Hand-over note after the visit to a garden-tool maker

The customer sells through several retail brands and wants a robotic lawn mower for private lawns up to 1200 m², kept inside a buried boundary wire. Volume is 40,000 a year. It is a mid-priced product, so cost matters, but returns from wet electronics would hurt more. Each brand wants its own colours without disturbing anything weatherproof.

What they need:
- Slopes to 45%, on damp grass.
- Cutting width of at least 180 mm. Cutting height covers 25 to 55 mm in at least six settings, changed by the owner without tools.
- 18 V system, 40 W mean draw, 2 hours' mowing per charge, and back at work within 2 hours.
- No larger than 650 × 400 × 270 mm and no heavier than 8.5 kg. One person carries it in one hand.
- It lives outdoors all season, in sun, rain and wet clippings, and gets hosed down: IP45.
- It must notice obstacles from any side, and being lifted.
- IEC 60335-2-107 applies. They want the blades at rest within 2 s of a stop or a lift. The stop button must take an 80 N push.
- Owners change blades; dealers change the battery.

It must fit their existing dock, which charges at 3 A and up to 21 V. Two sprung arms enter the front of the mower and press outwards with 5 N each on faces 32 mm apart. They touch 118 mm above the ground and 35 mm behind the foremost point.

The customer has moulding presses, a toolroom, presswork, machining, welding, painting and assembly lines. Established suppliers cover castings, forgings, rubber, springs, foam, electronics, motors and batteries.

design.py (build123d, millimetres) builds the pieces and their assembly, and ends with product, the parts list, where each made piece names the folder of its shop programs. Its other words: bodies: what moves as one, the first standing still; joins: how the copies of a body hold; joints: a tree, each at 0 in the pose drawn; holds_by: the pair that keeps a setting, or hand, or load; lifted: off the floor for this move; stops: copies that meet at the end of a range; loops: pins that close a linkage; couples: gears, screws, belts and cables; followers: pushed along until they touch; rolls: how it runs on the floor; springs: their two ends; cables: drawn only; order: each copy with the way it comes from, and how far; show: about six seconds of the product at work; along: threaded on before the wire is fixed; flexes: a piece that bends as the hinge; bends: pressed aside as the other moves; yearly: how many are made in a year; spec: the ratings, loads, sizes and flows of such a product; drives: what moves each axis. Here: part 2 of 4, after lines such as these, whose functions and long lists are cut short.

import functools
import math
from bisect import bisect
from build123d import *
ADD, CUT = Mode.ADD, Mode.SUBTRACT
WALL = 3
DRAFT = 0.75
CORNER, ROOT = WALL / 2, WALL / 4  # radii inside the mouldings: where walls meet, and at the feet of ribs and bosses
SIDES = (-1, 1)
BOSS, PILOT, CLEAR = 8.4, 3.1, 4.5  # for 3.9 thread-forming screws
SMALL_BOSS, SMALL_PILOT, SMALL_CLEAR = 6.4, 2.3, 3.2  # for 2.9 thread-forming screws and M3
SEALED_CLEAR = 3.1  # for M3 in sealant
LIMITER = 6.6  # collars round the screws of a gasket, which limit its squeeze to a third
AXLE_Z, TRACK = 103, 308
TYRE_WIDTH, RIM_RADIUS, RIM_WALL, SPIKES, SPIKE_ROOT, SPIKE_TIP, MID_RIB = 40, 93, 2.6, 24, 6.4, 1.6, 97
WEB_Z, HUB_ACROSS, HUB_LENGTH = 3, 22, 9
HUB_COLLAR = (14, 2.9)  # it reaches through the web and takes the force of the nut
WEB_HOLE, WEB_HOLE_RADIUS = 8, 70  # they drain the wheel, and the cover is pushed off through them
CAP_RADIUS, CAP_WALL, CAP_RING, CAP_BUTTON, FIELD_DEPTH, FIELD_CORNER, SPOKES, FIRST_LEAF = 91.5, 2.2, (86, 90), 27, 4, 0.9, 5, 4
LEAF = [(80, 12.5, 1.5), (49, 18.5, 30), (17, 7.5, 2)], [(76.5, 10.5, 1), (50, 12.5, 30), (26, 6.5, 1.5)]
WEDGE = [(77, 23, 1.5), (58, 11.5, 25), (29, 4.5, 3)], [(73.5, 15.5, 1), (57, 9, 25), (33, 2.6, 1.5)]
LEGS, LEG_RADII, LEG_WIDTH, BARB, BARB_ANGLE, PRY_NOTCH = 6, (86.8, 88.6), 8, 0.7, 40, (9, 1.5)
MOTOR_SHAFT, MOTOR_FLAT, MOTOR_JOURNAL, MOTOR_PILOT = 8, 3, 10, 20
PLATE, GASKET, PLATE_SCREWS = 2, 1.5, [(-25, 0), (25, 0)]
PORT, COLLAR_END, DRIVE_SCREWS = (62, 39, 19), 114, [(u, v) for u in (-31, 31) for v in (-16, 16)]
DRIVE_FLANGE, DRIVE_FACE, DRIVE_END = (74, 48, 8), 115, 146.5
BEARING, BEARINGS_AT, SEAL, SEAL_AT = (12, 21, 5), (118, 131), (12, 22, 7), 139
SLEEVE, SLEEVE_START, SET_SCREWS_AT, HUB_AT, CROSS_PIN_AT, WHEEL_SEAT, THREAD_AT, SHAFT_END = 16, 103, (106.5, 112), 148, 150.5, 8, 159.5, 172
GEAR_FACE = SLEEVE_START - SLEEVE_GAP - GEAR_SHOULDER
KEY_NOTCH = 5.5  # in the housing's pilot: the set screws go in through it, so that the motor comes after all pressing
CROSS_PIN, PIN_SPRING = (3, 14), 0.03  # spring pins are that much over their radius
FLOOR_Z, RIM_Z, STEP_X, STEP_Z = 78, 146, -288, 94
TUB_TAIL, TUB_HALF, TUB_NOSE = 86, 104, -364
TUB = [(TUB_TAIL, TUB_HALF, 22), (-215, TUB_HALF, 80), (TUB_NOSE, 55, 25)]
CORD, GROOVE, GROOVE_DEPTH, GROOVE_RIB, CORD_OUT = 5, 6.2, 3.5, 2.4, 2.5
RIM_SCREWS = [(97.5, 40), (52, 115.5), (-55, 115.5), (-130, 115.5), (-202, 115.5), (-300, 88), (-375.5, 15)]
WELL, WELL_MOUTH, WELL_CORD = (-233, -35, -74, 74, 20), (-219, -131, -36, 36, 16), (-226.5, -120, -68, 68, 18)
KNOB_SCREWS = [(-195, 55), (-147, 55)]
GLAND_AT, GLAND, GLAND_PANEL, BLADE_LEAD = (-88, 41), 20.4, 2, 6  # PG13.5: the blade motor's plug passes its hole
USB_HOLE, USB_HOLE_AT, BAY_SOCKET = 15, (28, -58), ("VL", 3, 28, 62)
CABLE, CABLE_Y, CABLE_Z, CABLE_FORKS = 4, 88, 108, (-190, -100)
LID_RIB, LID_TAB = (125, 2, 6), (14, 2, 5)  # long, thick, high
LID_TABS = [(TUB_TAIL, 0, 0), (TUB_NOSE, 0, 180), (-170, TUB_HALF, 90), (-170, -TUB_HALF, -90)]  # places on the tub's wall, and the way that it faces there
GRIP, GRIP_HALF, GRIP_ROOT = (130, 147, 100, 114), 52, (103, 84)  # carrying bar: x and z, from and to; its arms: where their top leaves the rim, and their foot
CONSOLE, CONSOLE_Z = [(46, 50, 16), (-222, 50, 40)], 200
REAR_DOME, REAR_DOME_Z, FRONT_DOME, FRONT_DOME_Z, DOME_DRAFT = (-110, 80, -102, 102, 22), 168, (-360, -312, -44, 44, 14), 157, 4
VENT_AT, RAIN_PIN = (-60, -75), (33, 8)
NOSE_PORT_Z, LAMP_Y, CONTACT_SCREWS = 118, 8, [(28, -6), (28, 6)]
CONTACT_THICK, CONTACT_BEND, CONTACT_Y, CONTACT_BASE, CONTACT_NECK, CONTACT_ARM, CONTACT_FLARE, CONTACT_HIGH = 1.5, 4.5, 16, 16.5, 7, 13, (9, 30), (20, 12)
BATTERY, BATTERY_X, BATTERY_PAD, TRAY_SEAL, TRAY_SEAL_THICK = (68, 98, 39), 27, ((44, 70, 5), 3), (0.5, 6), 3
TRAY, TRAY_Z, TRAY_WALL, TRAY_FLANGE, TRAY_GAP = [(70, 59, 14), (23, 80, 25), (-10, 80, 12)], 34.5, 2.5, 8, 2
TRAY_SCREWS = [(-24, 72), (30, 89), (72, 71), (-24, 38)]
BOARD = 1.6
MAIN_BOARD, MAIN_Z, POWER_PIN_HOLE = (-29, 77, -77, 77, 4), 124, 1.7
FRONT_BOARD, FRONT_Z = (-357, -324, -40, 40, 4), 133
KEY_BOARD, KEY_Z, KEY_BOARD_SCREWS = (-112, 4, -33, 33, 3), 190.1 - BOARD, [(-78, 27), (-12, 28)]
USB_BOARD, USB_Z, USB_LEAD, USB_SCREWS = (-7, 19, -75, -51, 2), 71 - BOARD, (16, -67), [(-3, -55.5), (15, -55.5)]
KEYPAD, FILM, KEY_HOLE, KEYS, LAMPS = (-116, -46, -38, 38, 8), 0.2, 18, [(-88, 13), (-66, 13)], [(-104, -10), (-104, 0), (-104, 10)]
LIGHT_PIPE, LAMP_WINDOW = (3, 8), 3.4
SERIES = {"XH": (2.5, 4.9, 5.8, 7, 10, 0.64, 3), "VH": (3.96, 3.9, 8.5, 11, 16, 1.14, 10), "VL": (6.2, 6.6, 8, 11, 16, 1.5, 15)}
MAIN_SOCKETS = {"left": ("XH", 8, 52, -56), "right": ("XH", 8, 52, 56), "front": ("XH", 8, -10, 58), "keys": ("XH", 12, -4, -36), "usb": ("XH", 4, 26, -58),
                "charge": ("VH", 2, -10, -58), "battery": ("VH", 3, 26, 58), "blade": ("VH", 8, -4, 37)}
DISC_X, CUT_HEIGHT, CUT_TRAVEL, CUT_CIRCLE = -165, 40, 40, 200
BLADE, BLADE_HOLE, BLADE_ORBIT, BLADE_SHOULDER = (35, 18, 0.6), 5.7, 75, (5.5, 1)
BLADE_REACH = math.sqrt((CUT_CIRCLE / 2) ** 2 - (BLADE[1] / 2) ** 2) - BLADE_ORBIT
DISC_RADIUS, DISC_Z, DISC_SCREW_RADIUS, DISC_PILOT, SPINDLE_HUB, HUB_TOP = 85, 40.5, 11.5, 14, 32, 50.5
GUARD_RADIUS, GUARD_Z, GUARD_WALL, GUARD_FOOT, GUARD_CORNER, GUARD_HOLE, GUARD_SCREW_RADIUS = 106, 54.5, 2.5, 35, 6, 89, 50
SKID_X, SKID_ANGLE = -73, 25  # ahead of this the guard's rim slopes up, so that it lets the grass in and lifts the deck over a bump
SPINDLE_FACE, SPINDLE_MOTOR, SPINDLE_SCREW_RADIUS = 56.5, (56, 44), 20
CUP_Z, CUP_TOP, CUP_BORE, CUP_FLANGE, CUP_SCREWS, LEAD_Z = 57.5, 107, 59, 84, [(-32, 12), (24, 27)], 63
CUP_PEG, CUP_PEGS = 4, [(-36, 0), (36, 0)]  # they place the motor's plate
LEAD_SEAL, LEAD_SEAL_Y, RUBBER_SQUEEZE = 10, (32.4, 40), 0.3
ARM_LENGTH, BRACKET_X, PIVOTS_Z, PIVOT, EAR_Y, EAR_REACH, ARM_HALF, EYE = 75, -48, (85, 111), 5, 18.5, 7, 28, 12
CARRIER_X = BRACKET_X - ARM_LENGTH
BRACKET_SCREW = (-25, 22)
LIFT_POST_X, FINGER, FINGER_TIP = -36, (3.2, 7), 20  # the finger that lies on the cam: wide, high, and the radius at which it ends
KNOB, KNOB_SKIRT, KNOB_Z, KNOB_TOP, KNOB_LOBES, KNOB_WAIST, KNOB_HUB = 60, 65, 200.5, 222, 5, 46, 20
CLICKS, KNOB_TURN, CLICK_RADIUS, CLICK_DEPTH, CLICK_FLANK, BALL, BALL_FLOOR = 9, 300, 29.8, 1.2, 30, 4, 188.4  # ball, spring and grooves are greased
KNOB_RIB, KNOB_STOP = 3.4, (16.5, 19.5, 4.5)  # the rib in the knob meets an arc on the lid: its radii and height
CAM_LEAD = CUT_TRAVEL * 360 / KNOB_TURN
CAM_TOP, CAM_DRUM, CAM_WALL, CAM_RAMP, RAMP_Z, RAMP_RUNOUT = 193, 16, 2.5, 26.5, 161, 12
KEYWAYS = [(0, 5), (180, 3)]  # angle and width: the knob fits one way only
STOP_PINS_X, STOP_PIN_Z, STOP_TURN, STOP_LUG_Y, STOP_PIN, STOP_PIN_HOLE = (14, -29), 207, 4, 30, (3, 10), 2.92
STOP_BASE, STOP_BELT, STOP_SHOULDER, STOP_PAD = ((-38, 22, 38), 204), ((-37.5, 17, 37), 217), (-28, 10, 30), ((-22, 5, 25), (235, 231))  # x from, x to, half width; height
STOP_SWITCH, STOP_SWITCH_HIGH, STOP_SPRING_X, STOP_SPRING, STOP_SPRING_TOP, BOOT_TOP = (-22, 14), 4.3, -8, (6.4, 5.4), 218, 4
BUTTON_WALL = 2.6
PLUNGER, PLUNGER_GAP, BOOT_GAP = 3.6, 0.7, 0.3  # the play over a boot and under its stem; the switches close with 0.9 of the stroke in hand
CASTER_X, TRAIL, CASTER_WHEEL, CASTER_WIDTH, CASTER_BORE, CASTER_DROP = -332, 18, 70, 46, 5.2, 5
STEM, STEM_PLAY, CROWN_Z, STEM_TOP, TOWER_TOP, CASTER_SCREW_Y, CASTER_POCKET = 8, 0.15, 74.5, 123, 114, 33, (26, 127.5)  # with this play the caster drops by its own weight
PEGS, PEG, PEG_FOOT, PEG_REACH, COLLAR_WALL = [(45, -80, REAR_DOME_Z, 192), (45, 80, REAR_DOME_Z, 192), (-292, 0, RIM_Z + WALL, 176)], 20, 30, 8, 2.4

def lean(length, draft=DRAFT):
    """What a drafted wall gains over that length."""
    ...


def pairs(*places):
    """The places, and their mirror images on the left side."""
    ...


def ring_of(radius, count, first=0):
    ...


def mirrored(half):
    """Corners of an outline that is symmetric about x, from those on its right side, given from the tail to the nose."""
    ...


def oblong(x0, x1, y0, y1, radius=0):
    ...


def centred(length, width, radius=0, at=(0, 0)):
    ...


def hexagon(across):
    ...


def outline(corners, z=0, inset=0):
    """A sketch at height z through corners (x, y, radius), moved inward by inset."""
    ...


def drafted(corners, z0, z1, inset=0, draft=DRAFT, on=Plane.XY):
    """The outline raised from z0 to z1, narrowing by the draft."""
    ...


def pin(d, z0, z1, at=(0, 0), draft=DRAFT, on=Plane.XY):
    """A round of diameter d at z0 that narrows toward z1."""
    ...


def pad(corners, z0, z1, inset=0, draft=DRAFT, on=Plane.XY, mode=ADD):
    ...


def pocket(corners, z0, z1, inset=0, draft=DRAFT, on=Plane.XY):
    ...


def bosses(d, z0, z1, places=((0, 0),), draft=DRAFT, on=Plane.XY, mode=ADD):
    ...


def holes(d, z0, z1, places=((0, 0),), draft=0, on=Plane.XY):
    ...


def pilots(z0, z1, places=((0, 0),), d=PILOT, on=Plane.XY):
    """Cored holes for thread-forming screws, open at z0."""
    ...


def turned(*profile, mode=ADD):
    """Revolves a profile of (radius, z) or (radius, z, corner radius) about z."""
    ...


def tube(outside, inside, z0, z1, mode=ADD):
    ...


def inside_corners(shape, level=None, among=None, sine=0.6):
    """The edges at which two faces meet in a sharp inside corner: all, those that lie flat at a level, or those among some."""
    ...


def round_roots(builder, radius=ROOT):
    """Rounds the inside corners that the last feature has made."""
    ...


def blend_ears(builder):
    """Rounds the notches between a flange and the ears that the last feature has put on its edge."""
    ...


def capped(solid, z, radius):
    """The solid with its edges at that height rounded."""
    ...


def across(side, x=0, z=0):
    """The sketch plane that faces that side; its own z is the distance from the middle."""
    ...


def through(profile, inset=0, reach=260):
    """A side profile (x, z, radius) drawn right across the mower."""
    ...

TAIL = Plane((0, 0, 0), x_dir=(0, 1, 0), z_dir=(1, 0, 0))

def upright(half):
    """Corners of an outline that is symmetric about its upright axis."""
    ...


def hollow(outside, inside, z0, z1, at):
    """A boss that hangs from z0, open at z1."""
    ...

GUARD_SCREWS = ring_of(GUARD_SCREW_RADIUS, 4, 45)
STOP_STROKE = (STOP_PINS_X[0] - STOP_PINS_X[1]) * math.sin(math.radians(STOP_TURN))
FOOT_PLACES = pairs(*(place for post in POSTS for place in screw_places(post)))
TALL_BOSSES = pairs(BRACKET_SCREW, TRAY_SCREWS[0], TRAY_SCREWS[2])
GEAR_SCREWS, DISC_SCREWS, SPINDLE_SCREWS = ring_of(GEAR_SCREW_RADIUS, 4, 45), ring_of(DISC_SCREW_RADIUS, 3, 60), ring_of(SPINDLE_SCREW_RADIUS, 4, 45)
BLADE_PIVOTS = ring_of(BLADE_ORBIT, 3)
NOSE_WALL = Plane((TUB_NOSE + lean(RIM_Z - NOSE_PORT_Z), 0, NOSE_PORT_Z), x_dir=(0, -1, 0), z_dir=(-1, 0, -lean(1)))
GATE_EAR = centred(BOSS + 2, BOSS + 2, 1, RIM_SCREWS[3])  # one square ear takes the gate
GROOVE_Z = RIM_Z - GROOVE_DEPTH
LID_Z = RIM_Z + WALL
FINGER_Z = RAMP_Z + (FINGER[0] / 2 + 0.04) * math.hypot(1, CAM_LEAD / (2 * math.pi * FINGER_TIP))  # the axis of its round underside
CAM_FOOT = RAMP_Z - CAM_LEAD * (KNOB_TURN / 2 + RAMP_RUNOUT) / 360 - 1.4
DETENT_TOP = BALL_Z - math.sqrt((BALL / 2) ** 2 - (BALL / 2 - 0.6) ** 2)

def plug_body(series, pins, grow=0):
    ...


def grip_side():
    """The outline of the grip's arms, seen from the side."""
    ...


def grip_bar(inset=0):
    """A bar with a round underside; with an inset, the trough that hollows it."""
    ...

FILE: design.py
def make_tub():
    tub, well, ring = mirrored(TUB), oblong(*WELL), oblong(*WELL_CORD)
    ledge, roof, half = GROOVE_Z - WALL, GROOVE_Z, GROOVE / 2
    floor, caster_bosses = FLOOR_Z + WALL, pairs((CASTER_X, CASTER_SCREW_Y))
    short_bosses = FOOT_PLACES + pairs(TRAY_SCREWS[1], TRAY_SCREWS[3])
    with BuildPart() as room:
        pad(tub, RIM_Z, floor, WALL)
        add(capped(drafted(oblong(-420, STEP_X + WALL, -150, 150), FLOOR_Z, STEP_Z + WALL, 0, 2), STEP_Z + WALL, CORNER + WALL), mode=CUT)
    with BuildPart() as part:
        pad(tub, RIM_Z, FLOOR_Z)
        pad(tub, RIM_Z, ledge, -CORD_OUT - half - GROOVE_RIB)
        add(capped(drafted(oblong(-420, STEP_X, -150, 150), FLOOR_Z, STEP_Z, 0, 2), STEP_Z, CORNER), mode=CUT)
        add(room.part, mode=CUT)
        # The wet well of the cutting deck
        pad(well, FLOOR_Z, roof, -WALL)
        pocket(well, FLOOR_Z, roof - WALL)
        # Closed pocket over the caster's stem
        bosses(CASTER_POCKET[0] + 2 * WALL, STEP_Z, CASTER_POCKET[1] + WALL, [(CASTER_X, 0)])
        holes(CASTER_POCKET[0], STEP_Z, CASTER_POCKET[1], [(CASTER_X, 0)], DRAFT)
        fillet(inside_corners(part.part), CORNER)
        # Carrying grip under the shell's tail, with a drain in its trough
        for side in SIDES:
            add(drafted(centred(2 * GRIP[1] + 20, WALL + 0.4, 0, (0, side * GRIP_HALF)), RIM_Z, FLOOR_Z, 0, 0.55).intersect(through(grip_side())).solids())
            round_roots(part)
        add(grip_bar())
        add(grip_bar(WALL), mode=CUT)
        holes(4, GRIP[2] - 1, GRIP[2] + WALL + 1, [(sum(GRIP[:2]) / 2, 0)], 1)
        # The ribs of the well's own cord
        pad(ring, roof, RIM_Z, -half - GROOVE_RIB)
        pocket(ring, RIM_Z, roof, half + GROOVE_RIB)
        fillet(inside_corners(part.part, roof), ROOT)
        pocket(oblong(*WELL_MOUTH), roof + 1, roof - WALL - 1)
        bosses(BOSS, roof, RIM_Z, pairs(*KNOB_SCREWS))
        bosses(BOSS, roof, RIM_Z - 14, pairs(*KNOB_SCREWS))
        for line, inset in ((tub, -CORD_OUT), (ring, 0)):
            add(capped(drafted(line, RIM_Z, roof, inset - half).cut(drafted(line, roof, RIM_Z, inset + half)), roof, ROOT), mode=CUT)
        holes(GLAND + 0.2, roof + 1, roof - WALL - 1, [GLAND_AT])
        holes(33, roof, roof - WALL + GLAND_PANEL, [GLAND_AT], 10)
        # Forks that hold the cables to the nose
        forks = pairs(*((x, CABLE_Y) for x in CABLE_FORKS))
        add([drafted(centred(2.2, TUB_HALF - WELL[3] - 3.6, 0, (x, math.copysign((TUB_HALF + WELL[3]) / 2 - 0.3, y))), floor, CABLE_Z + 6, 0, 0.6) for x, y in forks])
        round_roots(part)
        add([drafted(centred(6, CABLE + 0.3, 0, at), CABLE_Z + 6, CABLE_Z - CABLE / 2 - 0.3, 0, 1) for at in forks], mode=CUT)
        # Blind bosses for screws from below; the tall ones also carry the boards
        bosses(BOSS, floor, FLOOR_Z + 14, short_bosses)
        round_roots(part)
        pilots(FLOOR_Z, FLOOR_Z + 11.5, short_bosses)
        for places, low, high in ((TALL_BOSSES, FLOOR_Z, MAIN_Z), (caster_bosses, STEP_Z, FRONT_Z)):
            bosses(BOSS + 0.2, low, high, places, 0.6)
            round_roots(part)
            pilots(low, high - 15.5, places)
            pilots(high, high - 13, places, SMALL_PILOT)
        bosses(SMALL_BOSS, FLOOR_Z, USB_Z + BOARD, USB_SCREWS)
        pilots(USB_Z + BOARD, FLOOR_Z + 1.5, USB_SCREWS, SMALL_PILOT)
        holes(USB_HOLE, floor + 1, FLOOR_Z - 1, [USB_HOLE_AT])
        pocket([(x + BAY_SOCKET[2], y + BAY_SOCKET[3], 0) for x, y, _r in plug_body(*BAY_SOCKET[:2], 0.1)], floor, FLOOR_Z, 0, 0)
        # Ports of the wheel drives
        for side in SIDES:
            wall = across(side, 0, AXLE_Z)
            pad(centred(*PORT), TUB_HALF - 2, COLLAR_END, -3.6, on=wall)
            round_roots(part)
            bosses(BOSS, TUB_HALF - 2, COLLAR_END, DRIVE_SCREWS, on=wall)
            bosses(LIMITER, COLLAR_END, DRIVE_FACE, DRIVE_SCREWS, on=wall)
            pocket(centred(*PORT), COLLAR_END, TUB_HALF - 5, -0.2, on=wall)
            pilots(DRIVE_FACE, TUB_HALF - 0.5, DRIVE_SCREWS, on=wall)
        # Lamps and charging contacts in the nose
        holes(9.1, 1, -WALL - 1, [(side * LAMP_Y, 0) for side in SIDES], on=NOSE_WALL)
        holes(SEALED_CLEAR, 1, -WALL - 1, [(side * u, v) for u, v in CONTACT_SCREWS for side in SIDES], on=NOSE_WALL)
        # Bosses for the lid's screws, on ears that are blended into the rim
        bosses(BOSS + 1, RIM_Z, ledge, pairs(*RIM_SCREWS))
        blend_ears(part)
        bosses(BOSS, RIM_Z, RIM_Z - 14, pairs(*RIM_SCREWS))
        pad(GATE_EAR, RIM_Z, RIM_Z - WALL)
        pilots(RIM_Z, RIM_Z - 11.5, pairs(*RIM_SCREWS, *KNOB_SCREWS))
    return part.part


def knob_rib(angle=0):
    return drafted(oblong(KNOB_HUB / 2 - 1, KNOB / 2, -KNOB_RIB / 2, KNOB_RIB / 2), KNOB_TOP, KNOB_Z, 0, 0.6, Plane.XY.rotated((0, 0, angle)))


def peg(foot, mouth, inset=0):
    """A stop for the shell, on a wide foot; with an inset, the room in it, which is open below."""
    neck, top, low = mouth - 3, mouth + PEG_REACH - inset, foot - WALL * bool(inset)
    with BuildPart() as part:
        turned((0, low), (PEG_FOOT / 2 - inset + (foot - low) / 5, low), (PEG / 2 - inset + lean(mouth - neck), neck), (PEG / 2 - inset - lean(top - mouth), top, 3 - inset), (0, top))
    return part.part


def stop_slot():
    """Seen from the side. A front pin of the button lies at its top, and meets its foot at the end of the stroke."""
    half = STOP_PIN[0] / 2
    return oblong(STOP_PINS_X[1] - half - 0.3, STOP_PINS_X[1] + half + 0.4, STOP_PIN_Z - half - STOP_STROKE, STOP_PIN_Z + half, 0.6)


def make_lid():
    console, ceiling, knob = mirrored(CONSOLE), CONSOLE_Z - WALL, [(DISC_X, 0)]
    domes = [(oblong(*REAR_DOME), REAR_DOME_Z), (oblong(*FRONT_DOME), FRONT_DOME_Z)]
    detent, cross_x = [(DISC_X + CLICK_RADIUS, 0)], WELL_CORD[1]
    with BuildPart() as stop:
        inside, outside, high = KNOB_STOP
        revolve(Rot(0, 0, KNOB_TURN / 2) * (Plane.XZ * outline([(inside, KNOB_Z, 0), (outside, KNOB_Z, 0), (outside - 0.1, KNOB_Z + high, 0), (inside + 0.1, KNOB_Z + high, 0)])), Axis.Z, 360 - KNOB_TURN)
        add([knob_rib(side * KNOB_TURN / 2) for side in SIDES], mode=CUT)
    # A wall across the console presses the inner cord, and parts the knob's wet room from the dry one
    with BuildPart() as rooms:
        pad(console, RIM_Z, ceiling, WALL, DOME_DRAFT)
        pocket(oblong(cross_x - 1.8, cross_x + 1.8, -60, 60), CONSOLE_Z, RIM_Z, 0, 0.55)
        fillet([edge for edge in rooms.edges() if edge.center().Z > ceiling - 0.01 or edge.center().Z > RIM_Z + 1 and abs(edge.center().X - cross_x) < 2], CORNER)
    with BuildPart() as lid:
        pad(mirrored(TUB), RIM_Z, LID_Z, -CORD_OUT - GROOVE / 2 - GROOVE_RIB)
        bosses(BOSS + 1, RIM_Z, LID_Z, pairs(*RIM_SCREWS))
        pad(GATE_EAR, RIM_Z, LID_Z)
        # Ribs that keep the long spans in front down on the cord
        (x0, y0, _r), (x1, y1, _r) = TUB[1:]
        for side in SIDES:
            slant = Plane((x0, side * y0, 0), x_dir=(x1 - x0, side * (y1 - y0), 0), z_dir=(0, 0, 1))
            pad(centred(*LID_RIB[:2], 0.5, (LID_RIB[0] / 2 + 4, -side * CORD_OUT)), LID_Z, LID_Z + LID_RIB[2], on=slant)
        fillet(inside_corners(lid.part, LID_Z), ROOT)
        add([capped(drafted(corners, RIM_Z, top, 0, DOME_DRAFT), top, CORNER + WALL) for corners, top in domes])
        pad(console, RIM_Z, CONSOLE_Z, 0, DOME_DRAFT)
        fillet(inside_corners(lid.part), CORNER)
        add([*(capped(drafted(corners, RIM_Z, top - WALL, WALL, DOME_DRAFT), top - WALL, CORNER) for corners, top in domes), *rooms.solids()], mode=CUT)
        # Tabs that lead the lid into the tub before it meets the cords
        for x, y, way in LID_TABS:
            pad(centred(LID_TAB[1], LID_TAB[0], 0.5, (-WALL - 0.2 - LID_TAB[1] / 2, 0)), RIM_Z, RIM_Z - LID_TAB[2], 0, 5, Plane.XY.rotated((0, 0, way)).shift_origin((x, y, 0)))
        add([Pos(x, y) * peg(foot, mouth) for x, y, foot, mouth in PEGS])
        round_roots(lid, CORNER)
        add([Pos(x, y) * peg(foot, mouth, 2.6) for x, y, foot, mouth in PEGS], mode=CUT)
        holes(CLEAR, RIM_Z - 1, LID_Z + 1, pairs(*RIM_SCREWS, *KNOB_SCREWS))
        # Knob: bearing, thrust ring, end stop, detent pocket and scale
        bosses(KNOB_HUB + 5, ceiling, CAM_TOP + 0.3, knob)
        round_roots(lid)
        bosses(KNOB_SKIRT - 1, CONSOLE_Z, KNOB_Z, knob, 20)
        add(stop.part.moved(Pos(DISC_X, 0, 0)))
        holes(KNOB_HUB + 0.5, KNOB_Z, CAM_TOP, knob, 0.6)
        bosses(BALL + 4.4, ceiling, BALL_FLOOR - 2, detent)
        holes(BALL + 0.2, KNOB_Z, BALL_FLOOR, detent)
        for k in range(CLICKS):
            scale_mark = Plane.XY.rotated((0, 0, 180 + KNOB_TURN * (k / (CLICKS - 1) - 0.5))).shift_origin((DISC_X, 0, 0))
            pocket(centred(5, 1.4, 0, (KNOB_SKIRT / 2 + 4, 0)), CONSOLE_Z, CONSOLE_Z - 0.5, 0, 10, scale_mark)
        # Keypad
        pocket(oblong(*KEYPAD), CONSOLE_Z, CONSOLE_Z - FILM, -0.4, 10)
        holes(KEY_HOLE, CONSOLE_Z, ceiling, pairs(*KEYS), 1)
        holes(LIGHT_PIPE[0], CONSOLE_Z, ceiling, LAMPS)
        bosses(SMALL_BOSS, ceiling, KEY_Z + BOARD, pairs(*KEY_BOARD_SCREWS))
        pilots(KEY_Z + BOARD, ceiling + 1.5, pairs(*KEY_BOARD_SCREWS), SMALL_PILOT)
        # Stop button: lugs, spring peg and the holes of the switch covers
        hinge, guide = STOP_PINS_X
        eye = through([(hinge - 3.8, CONSOLE_Z, 0), (hinge + 3.8, CONSOLE_Z, 0), (hinge + 3.3, STOP_PIN_Z + 3.4, 3.3), (hinge - 3.3, STOP_PIN_Z + 3.4, 3.3)])
        for side in SIDES:
            add(drafted(centred(12, 3, 0, (hinge, side * (STOP_LUG_Y + 1.5))), CONSOLE_Z, STOP_PIN_Z + 5).intersect(eye).solids())
            holes(STOP_PIN[0] + 0.2, STOP_LUG_Y - 1, STOP_LUG_Y + 4, on=across(side, hinge, STOP_PIN_Z))
            pad(centred(9, 3, 1, (guide, side * (STOP_LUG_Y + 1.5))), CONSOLE_Z, STOP_PIN_Z + 4.5)
        add(through(stop_slot(), reach=STOP_LUG_Y + 4), mode=CUT)
        bosses(STOP_SPRING[1] - 0.4, CONSOLE_Z, CONSOLE_Z + 3, [(STOP_SPRING_X, 0)], 5)
        holes(10, CONSOLE_Z, ceiling, pairs(STOP_SWITCH))
        holes(SEALED_CLEAR, CONSOLE_Z, ceiling, pairs(RAIN_PIN))
        holes(3, REAR_DOME_Z, REAR_DOME_Z - WALL, [VENT_AT])
    return lid.part


def cord(line, inset):
    path = outline(line, GROOVE_Z + CORD / 2, inset).outer_wire()
    with BuildPart() as seal:
        sweep(Face(Wire.make_circle(CORD / 2, Plane(path @ 0, z_dir=path % 0))), path)
    return seal.part


def make_rim_cord():
    return cord(mirrored(TUB), -CORD_OUT)


def make_well_cord():
    return cord(oblong(*WELL_CORD), 0)


def make_battery_cover():
    tray, top, ears = mirrored(TRAY), FLOOR_Z - TRAY_GAP, pairs(*TRAY_SCREWS)
    floor, (length, width, _height) = TRAY_Z + TRAY_WALL, BATTERY
    with BuildPart() as cover:
        pad(tray, top, TRAY_Z, -TRAY_WALL, 2)
        pad(tray, top, top - WALL, -TRAY_FLANGE)
        fillet(inside_corners(cover.part), TRAY_WALL / 2)
        bosses(14, top, top - WALL, ears)
        blend_ears(cover)
        bosses(BOSS, top, FLOOR_Z, ears, 5)
        for y in (-48, 0, 48):
            pad(oblong(TRAY[0][0] - 1.5, TRAY[0][0] + 6, y - 1.2, y + 1.2, 0.5), top - 1, TRAY_Z + 1, 0, 0.6)
            round_roots(cover, TRAY_WALL / 4)
        add(capped(drafted(tray, top, floor, 0, 2), floor, TRAY_WALL / 2), mode=CUT)
        # Ribs that place the pack
        for x, y in pairs((BATTERY_X - 18, width / 2 + 4.4), (BATTERY_X + 10, width / 2 + 4.4)):
            pad(centred(1.8, 8, 0.4, (x, y)), floor, floor + 10)
        for y in (-24, 24):
            pad(centred(6, 1.8, 0.4, (BATTERY_X + length / 2 + 3.3, y)), floor, floor + 10)
            pad(centred(2.6, 1.8, 0.4, (BATTERY_X - length / 2 - 1.6, y)), floor, floor + 10)
        holes(CLEAR, top - WALL, FLOOR_Z, ears)
    return cover.part


def make_battery_seal():
    with BuildPart() as seal:
        extrude(outline(mirrored(TRAY), 0, -TRAY_SEAL[1]), TRAY_SEAL_THICK, dir=(0, 0, 1))
        extrude(outline(mirrored(TRAY), 0, -TRAY_SEAL[0]), TRAY_SEAL_THICK, dir=(0, 0, 1), mode=CUT)
    return seal.part


def make_battery_pad():
    with BuildPart() as foam:
        with BuildSketch():
            RectangleRounded(*BATTERY_PAD[0])
        extrude(amount=BATTERY_PAD[1])
    return foam.part


def make_keypad():
    with BuildPart() as film:
        extrude(outline(oblong(*KEYPAD)), FILM, dir=(0, 0, 1))
        holes(LAMP_WINDOW, 0, FILM, LAMPS)
    return film.part


def make_switch_cover():
    """A rubber boot that seals the lid; its stem works a switch and takes up the rest of the button's stroke. z = 0 is the lid's top."""
    neck, grip, tip = 5 + RUBBER_SQUEEZE, RUBBER_SQUEEZE - WALL, KEY_Z + BOARD + STOP_SWITCH_HIGH + BOOT_GAP - CONSOLE_Z
    with BuildPart() as boot:
        turned((0, BOOT_TOP), (2.9, BOOT_TOP), (2.9, 3.4), (5.1, 1.2), (6.7, 1.2), (6.7, 0), (neck, 0), (neck, grip), (5.9, grip), (5, -4.4), (4.1, -4.4), (4.1, 1.4), (2.6, 2.9), (2.45, tip), (0, tip))
    return boot.part


def make_lens():
    with BuildPart() as lens:
        turned((0, 8.2), (4.3, 8.2, 3), (4.5, 1.5), (7, 1.5), (7, 0), (4.5, 0), (4.45, -WALL), (2.65, -WALL), (2.53, 6), (0, 6))
    return lens.part


def make_contact():
    """A nickel-plated blade for the dock's sprung arms. Its base lies on z = 0 and runs along +x from the bend."""
    t, (base_high, arm_high), (flare, angle) = CONTACT_THICK, CONTACT_HIGH, CONTACT_FLARE
    tip = (flare * math.sin(math.radians(angle)) + t / 2, CONTACT_ARM + flare * math.cos(math.radians(angle)))
    with BuildPart() as contact:
        with BuildSketch(Plane.XZ):
            with BuildLine():
                FilletPolyline((CONTACT_BASE, t / 2), (t / 2, t / 2), (t / 2, CONTACT_ARM), tip, radius=CONTACT_BEND + t / 2)
            trace(line_width=t)
        extrude(amount=arm_high / 2, both=True)
        pad(oblong(CONTACT_NECK, CONTACT_BASE, -base_high / 2, base_high / 2), 0, t, 0, 0)
        holes(SMALL_CLEAR, 0, t, [(u - CONTACT_Y, v) for u, v in CONTACT_SCREWS])
    return contact.part


def bare_board(corners, screws):
    with BuildPart() as board:
        extrude(outline(oblong(*corners)), BOARD, dir=(0, 0, 1))
        holes(SMALL_CLEAR, 0, BOARD, screws)
    return board.part


def pin_row(series, pins):
    return [(k - (pins - 1) / 2) * SERIES[series][0] for k in range(pins)]


def make_main_board():
    with BuildPart() as board:
        add(bare_board(MAIN_BOARD, TALL_BOSSES))
        holes(POWER_PIN_HOLE, 0, BOARD, [(x + u, y) for series, pins, x, y in MAIN_SOCKETS.values() if series == "VH" for u in pin_row(series, pins)])
    return board.part


def make_front_board():
    return bare_board(FRONT_BOARD, pairs((CASTER_X, CASTER_SCREW_Y)))


def make_key_board():
    return bare_board(KEY_BOARD, pairs(*KEY_BOARD_SCREWS))


def make_usb_board():
    return bare_board(USB_BOARD, USB_SCREWS)


# ---- Wheel drive ----
def motor_plate(corners, screw_holes):
    with BuildPart() as plate:
        extrude(outline(corners), PLATE, dir=(0, 0, 1))
        holes(MOTOR_PILOT + 0.1, 0, PLATE)
        for d, places in screw_holes:
            holes(d, 0, PLATE, places)
    return plate.part


DRIVE_PLATE = (centred(60, 37, 17), [(3.4, GEAR_SCREWS), (4.3, PLATE_SCREWS)])
SPINDLE_PLATE = (centred(CUP_FLANGE, CUP_FLANGE, 40), [(4.4, SPINDLE_SCREWS), (CLEAR, pairs(*CUP_SCREWS)), (CUP_PEG + 0.2, CUP_PEGS)])
DRIVE_GASKET = (centred(*DRIVE_FLANGE), centred(*PORT), DRIVE_SCREWS)
CUP_GASKET = (centred(CUP_FLANGE + 2, CUP_FLANGE + 2, 41), centred(CUP_BORE - 2, CUP_BORE - 2, 28), pairs(*CUP_SCREWS))


def gasket(outside, inside, screws):
    with BuildPart() as sheet:
        extrude(outline(outside), GASKET, dir=(0, 0, 1))
        extrude(outline(inside), GASKET, dir=(0, 0, 1), mode=CUT)
        holes(LIMITER + 0.2, 0, GASKET, screws)
    return sheet.part


def make_drive_plate():
    return motor_plate(*DRIVE_PLATE)


def make_drive_gasket():
    return gasket(*DRIVE_GASKET)


HOUSING_WAIST = BEARINGS_AT[1] - 4


def bearing_seats(stock=0):
    """The inner and the outer seat, each as (radius, z) from its lead-in to its shoulder."""
    seat, (inner, outer), width = BEARING[1] / 2 - 0.04, BEARINGS_AT, BEARING[2]
    return ([(seat + 0.5, DRIVE_FACE), (seat - stock, inner), (seat - stock, inner + width), (seat - 1, inner + width)],
            [(SEAL[1] / 2 - 0.16, outer + width + 0.6), (seat - stock, outer + width - 1.6 * stock), (seat - stock, outer), (seat - 1, outer)])


def make_drive_housing(stock=0):
    (inner, outer), back, face = bearing_seats(stock), GEAR_FACE + PLATE, DRIVE_FACE + 3.5
    with BuildPart() as housing:
        pad(centred(*DRIVE_FLANGE), DRIVE_FACE, face)
        turned((0, face), (13.6, face), (13.3, DRIVE_END), (0, DRIVE_END))
        turned((17.2, back), (19, back), (19.25, back + 1), (19.4, DRIVE_FACE), (17, DRIVE_FACE))  # pilot in the tub's port
        pocket(centred(KEY_NOTCH, 8, 0, (0, PORT[2])), DRIVE_FACE, back, 0, -DRAFT)
        bosses(BOSS, DRIVE_FACE, back, PLATE_SCREWS)
        for way in (45, 135, 225, 315):
            pad(oblong(12.5, 22, -1.1, 1.1), face, face + 12, on=Plane.XY.rotated((0, 0, way + (15 if way % 180 == 45 else -15))))
        turned((0, DRIVE_FACE), *inner, (inner[-1][0] - 0.1, HOUSING_WAIST), *outer[::-1], (SEAL[1] / 2, DRIVE_END - 0.5), (SEAL[1] / 2 + 0.4, DRIVE_END), (0, DRIVE_END), mode=CUT)
        pilots(back, DRIVE_FACE + 1, PLATE_SCREWS)
        holes(CLEAR, DRIVE_FACE, face, DRIVE_SCREWS)
    return housing.part


SHAFT_GROOVE = (11.5, BEARINGS_AT[1] + BEARING[2] + 0.15, 1.1)  # DIN 471 for 12, with end play for the moulded shoulders
SHAFT_PROFILE = [(SLEEVE - 1, SLEEVE_START), (SLEEVE, SLEEVE_START + 0.5), (SLEEVE, BEARINGS_AT[0] - 1), (14.4, BEARINGS_AT[0] - 1), (14.4, BEARINGS_AT[0]), (BEARING[0], BEARINGS_AT[0]),
                 (BEARING[0], HUB_AT - 1), (BEARING[0] - 0.6, HUB_AT), (WHEEL_SEAT, HUB_AT), (WHEEL_SEAT, SHAFT_END - 0.8), (6.4, SHAFT_END)]  # diameter, z
SHAFT_BORE_END, CENTRE_HOLE, SHAFT_RELIEF = SLEEVE_START + 16, 2, (6.4, THREAD_AT - 2, 2.5)


def make_wheel_shaft():
    with BuildPart() as shaft:
        turned((0, SLEEVE_START), *((d / 2, z) for d, z in SHAFT_PROFILE), (0, SHAFT_END))
        for d, z, width in (SHAFT_GROOVE, SHAFT_RELIEF):
            tube(SLEEVE, d, z, z + width, CUT)
        turned((0, SLEEVE_START), (MOTOR_SHAFT / 2 + 0.4, SLEEVE_START), (MOTOR_SHAFT / 2, SLEEVE_START + 0.4), (MOTOR_SHAFT / 2, SHAFT_BORE_END), (0, SHAFT_BORE_END + 2.3), mode=CUT)
        turned((0, SHAFT_END - CENTRE_HOLE), (CENTRE_HOLE * math.tan(math.radians(30)), SHAFT_END), (0, SHAFT_END), mode=CUT)
        holes(4, 0, SLEEVE, [(0, z) for z in SET_SCREWS_AT], on=across(1))
        holes(CROSS_PIN[0], -SLEEVE, SLEEVE, [(0, CROSS_PIN_AT)], on=TAIL)
    return shaft.part


HUB_BORE = WHEEL_SEAT + 0.1
HUB_SLOT = (centred(CROSS_PIN[1] + 2, CROSS_PIN[0] + 0.2, 0.6), CROSS_PIN_AT - HUB_AT + 2)


def make_wheel_hub():
    with BuildPart() as hub:
        extrude(outline(hexagon(HUB_ACROSS)), HUB_LENGTH, dir=(0, 0, 1))
        bosses(HUB_COLLAR[0], HUB_LENGTH, HUB_LENGTH + HUB_COLLAR[1], draft=0)
        holes(HUB_BORE, 0, HUB_LENGTH + HUB_COLLAR[1])
        extrude(outline(HUB_SLOT[0]), HUB_SLOT[1], dir=(0, 0, 1), mode=CUT)
    return hub.part


LEG_PLANES = [Plane.XY.rotated((0, 0, 360 * k / LEGS)) for k in range(LEGS)]
BARB_Z = WEB_Z - BARB / math.tan(math.radians(BARB_ANGLE))
LEG_BACK = [(LEG_RADII[1], TYRE_WIDTH / 2), (LEG_RADII[1], WEB_Z + 0.1), (LEG_RADII[1] + 0.1 + BARB, BARB_Z)]  # a leg's outer face, from the cover to the crest of its barb

def make_wheel():
    half, bore, web = TYRE_WIDTH / 2, RIM_RADIUS - RIM_WALL, WEB_Z + WALL
    spike = [(RIM_RADIUS - 1, -SPIKE_ROOT / 2, 0), (AXLE_Z, -SPIKE_TIP / 2, 0), (AXLE_Z, SPIKE_TIP / 2, 0), (RIM_RADIUS - 1, SPIKE_ROOT / 2, 0)]
    with BuildPart() as wheel:
        turned((0, WEB_Z), (bore - 0.3, WEB_Z, RIM_WALL / 2), (bore, -half), (RIM_RADIUS - 0.3, -half), (RIM_RADIUS, -1), (MID_RIB, -1), (MID_RIB, 1), (RIM_RADIUS, 1), (RIM_RADIUS - 0.3, half), (bore, half),
               (bore - 0.2, web, RIM_WALL / 2), (0, web))
        # Two rows of spikes, half a pitch apart
        add([drafted(spike, 0, row * half, 0, 0.6, Plane.XY.rotated((0, 0, (k + (row < 0) / 2) * 360 / SPIKES))) for k in range(SPIKES) for row in SIDES])
        pad(hexagon(HUB_ACROSS + 6), WEB_Z, WEB_Z - HUB_LENGTH)
        round_roots(wheel, CORNER)
        add([drafted(oblong(13, bore + 1, -1, 1), WEB_Z, WEB_Z - 8, on=Plane.XY.rotated((0, 0, 30 + 60 * k))) for k in range(6)])
        round_roots(wheel)
        pocket(hexagon(HUB_ACROSS + 0.3), WEB_Z - HUB_LENGTH, WEB_Z, 0, 0.6)
        holes(HUB_COLLAR[0] + 0.3, WEB_Z, web)
        holes(WEB_HOLE, WEB_Z, web, ring_of(WEB_HOLE_RADIUS, 3))
        # Windows for the legs of the cover, and a notch in the rim to pry it off
        band = pin(2 * LEG_RADII[1] + 0.2, WEB_Z, web, draft=0).cut(pin(2 * (LEG_RADII[0] - BARB) - 0.8, WEB_Z, web, draft=0))
        band += pin(2 * (LEG_RADII[1] + BARB) + 0.6, WEB_Z - 1, WEB_Z)  # a flat land under each barb
        add([part for on in LEG_PLANES for part in band.intersect(drafted(oblong(bore / 2, bore, -LEG_WIDTH / 2 - 0.3, LEG_WIDTH / 2 + 0.3), WEB_Z - 1, web, 0, 0, on)).solids()], mode=CUT)
        pocket(centred(8, PRY_NOTCH[0], 0, (RIM_RADIUS, 0)), half, half - PRY_NOTCH[1], 0, 10, Plane.XY.rotated((0, 0, 180 / SPIKES)))
    return wheel.part


def make_wheel_cover():
    back, (inside, outside), tip = TYRE_WIDTH / 2, LEG_RADII, BARB_Z - 3.5
    face = back + CAP_WALL
    field = lambda shape, top, grow: Solid.make_loft([outline(mirrored(half), z, -grow).outer_wire() for half, z in zip(shape, (top, top - FIELD_DEPTH))], ruled=True)
    with BuildPart() as skirt:
        turned(*LEG_BACK, (outside - 0.4, tip), (inside + lean(back - tip), tip), (inside, back))
    with BuildPart() as cover:
        turned((0, back), (CAP_RADIUS, back), (CAP_RADIUS - 0.3, face - 0.4), (CAP_RING[1], face), (CAP_RING[1] - 0.6, face + 1), (CAP_RING[0] + 0.6, face + 1), (CAP_RING[0], face - 0.6),
               (CAP_RING[0] - 3, face - 0.6), (CAP_RING[0] - 4, face), (CAP_BUTTON / 2, face), (CAP_BUTTON / 2 - 1, face + 1.3), (0, face + 1.5))
        add([leg for on in LEG_PLANES for leg in skirt.part.intersect(drafted(oblong(0, RIM_RADIUS, -LEG_WIDTH / 2, LEG_WIDTH / 2), back, tip, -lean(back - WEB_Z), on=on)).solids()])
        for shape, first in ((LEAF, FIRST_LEAF), (WEDGE, FIRST_LEAF + 180 / SPOKES)):
            with PolarLocations(0, SPOKES, first):
                add(field(shape, back, 1))
            round_roots(cover, CAP_WALL / 2)
            with PolarLocations(0, SPOKES, first):
                add(capped(field(shape, face, 0), face - FIELD_DEPTH, FIELD_CORNER), mode=CUT)
    return cover.part


# ---- Cutting deck; the pieces stand about the disc's axis ----
def make_spindle_plate():
    return motor_plate(*SPINDLE_PLATE)


def make_cup_gasket():
    with BuildPart() as sheet:
        add(gasket(*CUP_GASKET))
        holes(CUP_PEG + 0.4, 0, GASKET, CUP_PEGS)
    return sheet.part


def ears(x0, x1, z0):
    """The two plates that carry the arms' pins."""
    top = PIVOTS_Z[1] + EAR_REACH
    for side in SIDES:
        pad(oblong(x0, x1, side * EAR_Y - 1.4, side * EAR_Y + 1.4, 0.5), z0, top, -lean(top - z0, 0.55), 0.55)


def pivot_holes(x):
    holes(PIVOT + 0.1, -ARM_HALF, ARM_HALF, [(x, z) for z in PIVOTS_Z], on=Plane.XZ)


def arch(width, y0, y1):
    """A U round the blade motor's lead, open toward the gasket."""
    half = width / 2
    return drafted(upright([(half + lean(LEAD_Z - CUP_Z, 4), CUP_Z, 0), (half - lean(half, 4), LEAD_Z + half, half - 0.4)]), y0, y1, 0, 0, across(1))


def make_lead_seal():
    with BuildPart() as seal:
        add(arch(LEAD_SEAL + 2 * RUBBER_SQUEEZE, *LEAD_SEAL_Y))
        holes(BLADE_LEAD - 2 * RUBBER_SQUEEZE, *LEAD_SEAL_Y, [(0, LEAD_Z)], on=across(1))
    return seal.part


def make_carrier():
    x, columns = CARRIER_X - DISC_X, pairs(*CUP_SCREWS)
    with BuildPart() as carrier:
        bosses(CUP_FLANGE, CUP_Z, CUP_Z + WALL)
        pad(oblong(20, x + EAR_REACH + 2, -EAR_Y - 3.5, EAR_Y + 3.5, 2), CUP_Z, CUP_Z + WALL)
        bosses(CUP_BORE + 5.4, CUP_Z, CUP_TOP)
        fillet(inside_corners(carrier.part, CUP_Z + WALL), CORNER)
        bosses(BOSS, CUP_Z, CUP_TOP, columns[:2], 0.6)
        round_roots(carrier)
        ears(24.5, x + EAR_REACH, CUP_Z)
        fillet([edge for edge in inside_corners(carrier.part) if edge.length > CUP_BORE / 2 and abs(edge.center().Y) < EAR_Y and edge.center().Z > LEAD_Z], ROOT)
        bosses(BOSS, CUP_Z, CUP_Z + 14, columns[2:], 0.6)
        bosses(LIMITER, CUP_Z, SPINDLE_FACE, columns)
        bosses(CUP_PEG, CUP_Z, SPINDLE_FACE - PLATE, CUP_PEGS, 1)
        # Lugs of the guard, outside the gasket
        for way in range(45, 360, 90):
            pad(oblong(CUP_FLANGE / 2 - 3, GUARD_SCREW_RADIUS + BOSS / 2 + 1, -BOSS / 2 - 1, BOSS / 2 + 1, 4), CUP_Z, CUP_Z + WALL, on=Plane.XY.rotated((0, 0, way)))
        bosses(BOSS, CUP_Z, CUP_Z + 14, GUARD_SCREWS, 0.6)
        bosses(BOSS, CUP_Z, GUARD_Z + GUARD_WALL, GUARD_SCREWS)
        pilots(GUARD_Z + GUARD_WALL, CUP_Z + 11.5, GUARD_SCREWS)
        pad(oblong(-LEAD_SEAL / 2 - 2.6, LEAD_SEAL / 2 + 2.6, 26, LEAD_SEAL_Y[1] + 2.4, 1.5), CUP_Z, LEAD_Z + LEAD_SEAL / 2 + 2.4)
        add(capped(pin(CUP_BORE, CUP_Z, CUP_TOP - WALL), CUP_TOP - WALL, CORNER), mode=CUT)
        add([arch(BLADE_LEAD + 0.6, 25, CUP_FLANGE / 2 + 2), arch(LEAD_SEAL, *LEAD_SEAL_Y)], mode=CUT)
        pilots(SPINDLE_FACE, CUP_Z + 11.5, columns[2:])
        pilots(SPINDLE_FACE, CUP_TOP - 16, columns[:2])
        pilots(CUP_TOP, CUP_TOP - 13.5, columns[:2])
        pivot_holes(x)
    return carrier.part


def make_bracket():
    foot, (screw_x, screw_y), back = FLOOR_Z - WALL, BRACKET_SCREW, WELL[1] - 1
    with BuildPart() as bracket:
        pad(oblong(BRACKET_X - EAR_REACH - 1, screw_x + 5, -screw_y - 7, screw_y + 7, 4), foot, FLOOR_Z)
        pad(oblong(back - 3.6, back, -EAR_Y - 5, EAR_Y + 5, 0.8), FLOOR_Z, PIVOTS_Z[1] + EAR_REACH, 0, 0.6)
        ears(BRACKET_X - EAR_REACH, back - 2, FLOOR_Z)
        pivot_holes(BRACKET_X)
        holes(CLEAR, foot, FLOOR_Z, pairs(BRACKET_SCREW))
    return bracket.part


def make_arm():
    """Two arms in one, joined by a web; it reaches from its origin along -x."""
    gap, rail = EAR_Y + 2.1, ARM_HALF - 3.7
    with BuildPart() as arm:
        for way in SIDES:
            pad(oblong(-ARM_LENGTH + 10, -10, -rail, rail), 0, way * 1.4)
            for side in SIDES:
                pad(oblong(-ARM_LENGTH + 3, -3, side * rail - 1.5, side * rail + 1.5), 0, way * 4)
        for side in SIDES:
            bosses(EYE, gap, ARM_HALF, [(0, 0), (side * ARM_LENGTH, 0)], 0, across(side))
        holes(PIVOT + 0.05, -ARM_HALF, ARM_HALF, [(0, 0), (-ARM_LENGTH, 0)], on=Plane.XZ)
    return arm.part


PIVOT_HEAD, PIVOT_GROOVE, PIVOT_END = (8, 1.5), (4, 2 * ARM_HALF + 0.3, 0.75), 2 * ARM_HALF + 3.5
PIVOT_SHANK = PIVOT / 2 - 0.03
PIVOT_PROFILE = [(PIVOT_HEAD[0] / 2, -PIVOT_HEAD[1]), (PIVOT_HEAD[0] / 2, 0), (PIVOT_SHANK, 0), (PIVOT_SHANK, PIVOT_END - 0.5), (PIVOT_SHANK - 0.5, PIVOT_END)]


def make_pivot_pin():
    d, z, width = PIVOT_GROOVE
    with BuildPart() as pivot:
        turned((0, -PIVOT_HEAD[1]), *PIVOT_PROFILE, (0, PIVOT_END))
        tube(PIVOT + 1, d, z, z + width, CUT)
    return pivot.part


def make_lift_block():
    x, half = LIFT_POST_X, FINGER[0] / 2
    post, top = centred(11.6, 13, 2.5, (x, 0)), FINGER_Z - half + FINGER[1]
    with BuildPart() as block:
        pad(oblong(x - 6.5, CUP_SCREWS[0][0] + 5, -17.5, 17.5, 4), CUP_TOP, CUP_TOP + WALL)
        pad(post, CUP_TOP, top + 0.5, 0, 0.55)
        pad(upright([(half + lean(half, 2), FINGER_Z - half, half - 0.02), (half - lean(top - FINGER_Z, 2), top, 0.5)]), x + 4, -FINGER_TIP, -lean(-x - 4 - CAM_RAMP, 0.55), 0.55, TAIL)
        pocket(post, CUP_TOP, top - 1.7, 2.2, 0.55)
        holes(CLEAR, CUP_TOP, CUP_TOP + WALL, pairs(CUP_SCREWS[0]))
    return block.part


def under_skid():
    """All that lies under the sloping front of the guard's rim."""
    nose = -GUARD_RADIUS - GUARD_WALL - 1
    high = GUARD_FOOT + lean(SKID_X - nose, SKID_ANGLE)
    return through([(SKID_X, GUARD_FOOT, 0), (nose, high, 0), (-260, high, 0), (-260, 0, 0), (SKID_X, 0, 0)])


def guard_line(depth):
    """The guard's section, depth outside of its inner face."""
    return [(GUARD_RADIUS + depth, GUARD_FOOT), (GUARD_RADIUS + depth - 0.6, GUARD_Z + depth, GUARD_CORNER + depth)]


def make_guard():
    """A ring round the motor's plate, on screws of its own."""
    top = GUARD_Z + GUARD_WALL
    with BuildPart() as guard:
        turned((GUARD_HOLE / 2, GUARD_Z), *guard_line(0)[::-1], *guard_line(GUARD_WALL), (GUARD_HOLE / 2, top))
        add(under_skid(), mode=CUT)
        holes(CLEAR, GUARD_Z, top, GUARD_SCREWS)
    return guard.part


def flat_shaft(d, z0, z1, flat):
    """A round with one flat, facing +x."""
    return pin(d, z0, z1, draft=0).cut(drafted(oblong(flat, d, -d, d), z0, z1, 0, 0))


def make_spindle_hub():
    with BuildPart() as hub:
        bosses(SPINDLE_HUB, DISC_Z + WALL, HUB_TOP, draft=0)
        bosses(DISC_PILOT - 0.1, DISC_Z, DISC_Z + WALL, draft=0)
        add(flat_shaft(MOTOR_SHAFT + 0.04, DISC_Z, HUB_TOP, MOTOR_FLAT + 0.02), mode=CUT)
        holes(4, DISC_Z + WALL, HUB_TOP, DISC_SCREWS)
    return hub.part


def make_blade_disc():
    seat, t = CUT_HEIGHT + BLADE_SHOULDER[1], WALL
    under = [(DISC_PILOT / 2 + 0.05, DISC_Z, 0), (22, DISC_Z, 5), (34, DISC_Z + 4, 5), (48, DISC_Z + 4, 5), (62, seat, 5), (DISC_RADIUS, seat, 0)]
    with BuildPart() as disc:
        turned(*under, (DISC_RADIUS - 0.06, seat + t + 2), (DISC_RADIUS - 2.2, seat + t + 2), (DISC_RADIUS - 2.4, seat + t), *((r, z + t, corner) for r, z, corner in under[-2::-1]))
        bosses(11, seat + t, HUB_TOP, BLADE_PIVOTS)
        holes(5, seat, HUB_TOP, BLADE_PIVOTS)
        holes(CLEAR, DISC_Z, DISC_Z + t, DISC_SCREWS)
    return disc.part


BLADE_OUTLINE, BLADE_BEVEL = oblong(BLADE_REACH - BLADE[0], BLADE_REACH, -BLADE[1] / 2, BLADE[1] / 2, 0.6), 20


def make_blade():
    half, t = BLADE[1] / 2, BLADE[2]
    run = (t + 0.1) / math.tan(math.radians(BLADE_BEVEL))
    with BuildPart() as blade:
        extrude(outline(BLADE_OUTLINE), t, dir=(0, 0, 1))
        holes(BLADE_HOLE, 0, t)
        for side in SIDES:
            pocket([(side * half, 0.1, 0), (side * (half - run), t + 0.2, 0), (side * half, t + 0.2, 0)], -BLADE[0], BLADE[0], 0, 0, TAIL)
    return blade.part


# ---- Height setting; the pieces stand about the knob's axis ----
def spiral(inside, outside, rise, under, past=0):
    """A helical band whose top lies rise above the cam's track; it is under thick, or reaches down to z = 120."""
    reach, sections = KNOB_TURN / 2 + RAMP_RUNOUT + past, []
    for k in range(37):
        angle = reach * (k / 18 - 1)
        top = RAMP_Z + rise + CAM_LEAD * angle / 360
        low = top - under if under else 120
        ahead = 0 if under else lean(top - low, 3) * max(k - 24, 0) / 12
        sections.append(Rot(0, 0, 180 + angle) * Wire.make_polygon([(inside, 0, top), (outside, 0, top), (outside, ahead, low), (inside, ahead, low)]))
    return Solid.make_loft(sections)


def make_height_cam():
    foot = 130
    with BuildPart() as cam:
        bosses(2 * CAM_DRUM, foot, CAM_TOP, draft=1)
        add(capped(pin(2 * (CAM_DRUM - CAM_WALL), foot, CAM_TOP - WALL, draft=1), CAM_TOP - WALL, CAM_WALL / 2), mode=CUT)
        add(spiral(10, 22, -1.5, 0, 2), mode=CUT)
        holes(2 * CAM_DRUM + 2, foot, CAM_FOOT)
        add(spiral(CAM_DRUM - 2.2, CAM_RAMP, 0, WALL))
        fillet(ShapeList(inside_corners(cam.part)).sort_by(SortBy.LENGTH)[-1], CAM_WALL / 2)  # the root of the ramp
        for way, width in KEYWAYS:
            pad(oblong(5.6, KNOB_HUB / 2 - 0.2, -width / 2 + 0.05, width / 2 - 0.05), CAM_TOP, CAM_TOP + 2.6, on=Plane.XY.rotated((0, 0, way)))
        holes(CLEAR, CAM_TOP - WALL, CAM_TOP)
    return cam.part


def make_knob():
    pitch, skirt, ceiling, wall, groove = 360 / KNOB_LOBES, KNOB_Z + 3.5, KNOB_TOP - 3.2, 2.4, CLICK_DEPTH / math.tan(math.radians(CLICK_FLANK))
    at = lambda d, angle, corner: (d / 2 * math.cos(math.radians(angle)), d / 2 * math.sin(math.radians(angle)), corner)
    star = [at(d, 180 + k * pitch + turn, corner) for k in range(KNOB_LOBES) for d, turn, corner in ((KNOB + 1, -15, 4), (KNOB + 1, 15, 4), (KNOB_WAIST, pitch / 2, 9))]
    valleys = lambda top: [Solid.make_loft([Rot(0, 0, k * pitch) * Wire.make_polygon([(r, -half - 0.8 * deep, top + 0.1), (r, -half, top - deep), (r, half, top - deep), (r, half + 0.8 * deep, top + 0.1)])
                                            for r, half, deep in ((12, 1, 0.3), (KNOB / 2, 5, 7))], ruled=True) for k in range(KNOB_LOBES)]
    with BuildPart() as grip:
        pad(star, KNOB_Z, KNOB_TOP, 0, 2)
        turned((KNOB / 2 - 9, KNOB_TOP), (KNOB / 2 + 2, KNOB_TOP - 6), (KNOB / 2 + 2, KNOB_TOP), mode=CUT)
        add(valleys(KNOB_TOP), mode=CUT)
    with BuildPart() as room:
        pad(star, KNOB_Z, ceiling, wall, 2)
        turned((KNOB / 2 - 9, ceiling), (KNOB / 2 + 2, KNOB_TOP - 9), (KNOB / 2 + 2, ceiling), mode=CUT)
        fillet([edge for edge in room.edges() if skirt < min((edge @ 0).Z, (edge @ 1).Z) and (edge @ 0.5).Z < ceiling - 0.01], wall / 2)
        add([*valleys(ceiling), knob_rib()], mode=CUT)
    with BuildPart() as knob:
        add(grip.part)
        turned((0, KNOB_Z), (KNOB_SKIRT / 2, KNOB_Z), (KNOB_SKIRT / 2 - 0.1, skirt - 1), (KNOB_SKIRT / 2 - 1.5, skirt), (0, skirt))
        fillet(inside_corners(knob.part, skirt), ROOT)
        add(room.part, mode=CUT)
        for k in range(KNOB_LOBES):
            pocket([(9, -1.5, 0.6), (19, -5.5, 1), (19, 5.5, 1), (9, 1.5, 0.6)], KNOB_TOP, KNOB_TOP - 1, 0, 30, Plane.XY.rotated((0, 0, 180 + k * pitch)))
        pad(oblong(-KNOB_SKIRT / 2 + 0.4, -KNOB / 2 + 2, -0.9, 0.9), skirt - 1.5, skirt + 4, 0, 2)  # pointer
        turned((KNOB_HUB / 2 - 2.2, CAM_TOP), (KNOB_HUB / 2 - 0.6, CAM_TOP), (KNOB_HUB / 2 - 0.1, CAM_TOP + 0.6), (KNOB_HUB / 2 + 0.2, KNOB_TOP - 2), (KNOB_HUB / 2 - 2.5, KNOB_TOP - 2))
        bosses(BOSS, KNOB_TOP - 2, CAM_TOP, draft=0.6)
        fillet([edge for edge in inside_corners(knob.part, ceiling) if edge.is_closed], ROOT)
        pilots(CAM_TOP, KNOB_TOP - 3)
        for way, width in KEYWAYS:
            pocket(oblong(5.4, KNOB_HUB / 2 + 1, -width / 2, width / 2), CAM_TOP, CAM_TOP + 3, on=Plane.XY.rotated((0, 0, way)))
        for k in range(CLICKS):
            way = math.radians(KNOB_TURN * (k / (CLICKS - 1) - 0.5))
            radial = Plane((0, 0, KNOB_Z), x_dir=(-math.sin(way), math.cos(way), 0), z_dir=(math.cos(way), math.sin(way), 0))
            pocket([(-groove, 0, 0), (groove, 0, 0), (0, CLICK_DEPTH, 0)], CLICK_RADIUS - 1.7, CLICK_RADIUS + 1.7, 0, 0, radial)
    return knob.part


def make_detent_spring():
    with BuildPart() as spring:
        tube(BALL - 0.2, BALL - 1.2, 0, DETENT_TOP - BALL_FLOOR)
    return spring.part


# ---- Stop button ----
def button_body(depth=0):
    pad_size, (front, rear) = STOP_PAD
    slope = (rear - front) / (pad_size[1] - pad_size[0])
    pad_plane = Plane((0, 0, front - slope * pad_size[0]), x_dir=(1, 0, slope), z_dir=(-slope, 0, 1))
    ring = lambda size, corner, z, inset: outline(oblong(size[0], size[1], -size[2], size[2], corner), z, inset).outer_wire()
    return Solid.make_loft([ring(STOP_BASE[0], 6, STOP_BASE[1], depth), ring(STOP_BASE[0], 6, STOP_BASE[1] + 2.5, depth + 0.05), ring(STOP_BELT[0], 6, STOP_BELT[1] - depth * 0.3, depth),
                            pad_plane * ring(STOP_SHOULDER, 5, -3 - depth * 0.65, depth * 0.75), pad_plane * ring(pad_size, 3, -depth, depth * 0.3)], ruled=True)


def make_stop_button():
    base, seat, cup = STOP_BASE[1], (STOP_SPRING_X, 0), STOP_SPRING[0] + 0.5
    fins = [pin(PLUNGER, 240, CONSOLE_Z + BOOT_TOP + PLUNGER_GAP, at, 0.6) for at in pairs(STOP_SWITCH)]
    fins += [hollow(cup + 3.2, cup, 240, STOP_SPRING_TOP - 3, seat).fuse(hollow(cup + 1, 4.4, 240, STOP_SPRING_TOP, seat))]
    fins += [drafted(centred(7, 2.2, 0.5, at), base, 240, 0, -0.55) for at in pairs(*((x, STOP_LUG_Y - 1.6) for x in STOP_PINS_X))]  # inner cheeks of the pins
    with BuildPart() as room:
        add(button_body(BUTTON_WALL))
        fillet(room.faces().sort_by(Axis.Z)[-1].edges(), BUTTON_WALL / 2)
    with BuildPart() as button:
        add(button_body())
        add(room.part, mode=CUT)
        for fin in fins:
            add(fin.intersect(button_body(BUTTON_WALL / 2)).solids())
            round_roots(button)
        pocket(oblong(13.6, 25, -15, 15, 1), 230, 219.5, 0, 3)  # finger groove
        for side in SIDES:
            for x in STOP_PINS_X:
                holes(STOP_PIN_HOLE, STOP_LUG_Y - 4, STOP_LUG_Y + 10, on=across(side, x, STOP_PIN_Z))
    return button.part


def make_stop_spring():
    with BuildPart() as spring:
        tube(*STOP_SPRING, 0, STOP_SPRING_TOP - CONSOLE_Z)
    return spring.part


# ---- Caster; the pieces stand about its stem ----
def make_caster_housing(cored=False):
    """Its bore is reamed to the H7 that the bushes are made for, so that they keep their size and stand in line."""
    foot = STEP_Z - WALL
    with BuildPart() as housing:
        pad(centred(30, 2 * CASTER_SCREW_Y + 14, 12), foot, STEP_Z)
        turned((0, STEP_Z), (7.8, STEP_Z), (7.5, TOWER_TOP), (0, TOWER_TOP))
        turned((CASTER_POCKET[0] / 2 - 2.2, STEP_Z), (CASTER_POCKET[0] / 2 - 0.1, STEP_Z), (CASTER_POCKET[0] / 2 - 0.3, STEP_Z + 4), (CASTER_POCKET[0] / 2 - 2, STEP_Z + 4))
        seat = FLANGED_BUSH_OD / 2
        bore = [(seat - 0.4, foot + 0.8), (seat - 0.6, (foot + TOWER_TOP) / 2), (seat - 0.4, TOWER_TOP - 0.8)] if cored else [(seat, foot + 0.4), (seat, TOWER_TOP - 0.4)]
        turned((0, foot), (seat + 0.4, foot), *bore, (seat + 0.4, TOWER_TOP), (0, TOWER_TOP), mode=CUT)
        holes(CLEAR, foot, STEP_Z, pairs((0, CASTER_SCREW_Y)))
    return housing.part


FORK_TOP = STEP_Z - WALL - 1
STEM_GROOVE = (7, TOWER_TOP + 1 + CASTER_DROP, 0.95)  # DIN 6799
STEM_PROFILE = [(11, CROWN_Z - 2), (11, CROWN_Z), (STEM + 0.06, CROWN_Z), (STEM + 0.06, FORK_TOP - 1), (STEM - STEM_PLAY, FORK_TOP - 0.5), (STEM - STEM_PLAY, STEM_TOP - 0.5), (STEM - STEM_PLAY - 1, STEM_TOP)]  # diameter, z


def make_caster_stem():
    d, z, width = STEM_GROOVE
    with BuildPart() as stem:
        turned((0, CROWN_Z - 2), *((d / 2, z) for d, z in STEM_PROFILE), (0, STEM_TOP))
        tube(STEM + 2, d, z, z + width, CUT)
    return stem.part


def make_caster_fork():
    top, axle = CROWN_Z + WALL, CASTER_WHEEL / 2
    leg = [(-13, top, 0), (TRAIL - 5, axle - 8, 7), (TRAIL + 9, axle - 8, 7), (TRAIL + 10, top, 0)]
    with BuildPart() as fork:
        add(through(leg))
        pad(oblong(-40, 60, -ARM_HALF - 0.4, ARM_HALF + 0.4), top, axle - 10, 0, 0.55, mode=Mode.INTERSECT)
        pocket(oblong(-40, 60, -ARM_HALF + 3.2, ARM_HALF - 3.2), axle - 10, CROWN_Z, 0, 0.55)
        bosses(14.6, top, FORK_TOP)
        for way in (60, -60, 0):
            pad(oblong(6, 26, -1.1, 1.1), top, top + 6, on=Plane.XY.rotated((0, 0, way)))
        holes(STEM, CROWN_Z, FORK_TOP)
        holes(PIVOT + 0.05, -40, 40, [(TRAIL, axle)], on=Plane.XZ)
    return fork.part


def make_caster_wheel():
    r, half, hub = CASTER_WHEEL / 2, CASTER_WIDTH / 2, CASTER_WIDTH / 2 + 1.3
    quarter = [(CASTER_BORE / 2, hub, 0), (5, hub, 0), (5.4, 1.4, 0), (r - 3.2, 1.4, 0), (r - 2.9, half, 0), (r - 1.7, half, 0), (r - 1.1, half - 0.6, 0), (r - 0.3, 12, 0)]
    with BuildPart() as wheel:
        turned(*quarter, (r, 0, 0), *((x, -z, corner) for x, z, corner in quarter[::-1]))
    return wheel.part


# ---- Bought parts ----
def pan_screw(d, length, head, high, tip):
    with BuildPart() as screw:
        turned((0, -length), (tip[0] / 2, -length), (d / 2, tip[1] - length), (d / 2, 0), (head / 2, 0), (head / 2, high * 0.5), (head * 0.32, high), (0, high))
        for long, wide in ((d, d / 5), (d / 5, d)):
            pocket(centred(long, wide), high, high * 0.3, 0, 0)
    return screw.part


def make_tapping_screw(d=3.9, length=13):
    return pan_screw(d, length, round(d * 1.9, 1), d * 0.83, (d / 5, d * 0.8))


def make_machine_screw(d, length):
    return pan_screw(d, length, *{3: (5.6, 2.4), 4: (8, 3.1)}[d], (d * 0.77, d * 0.12))
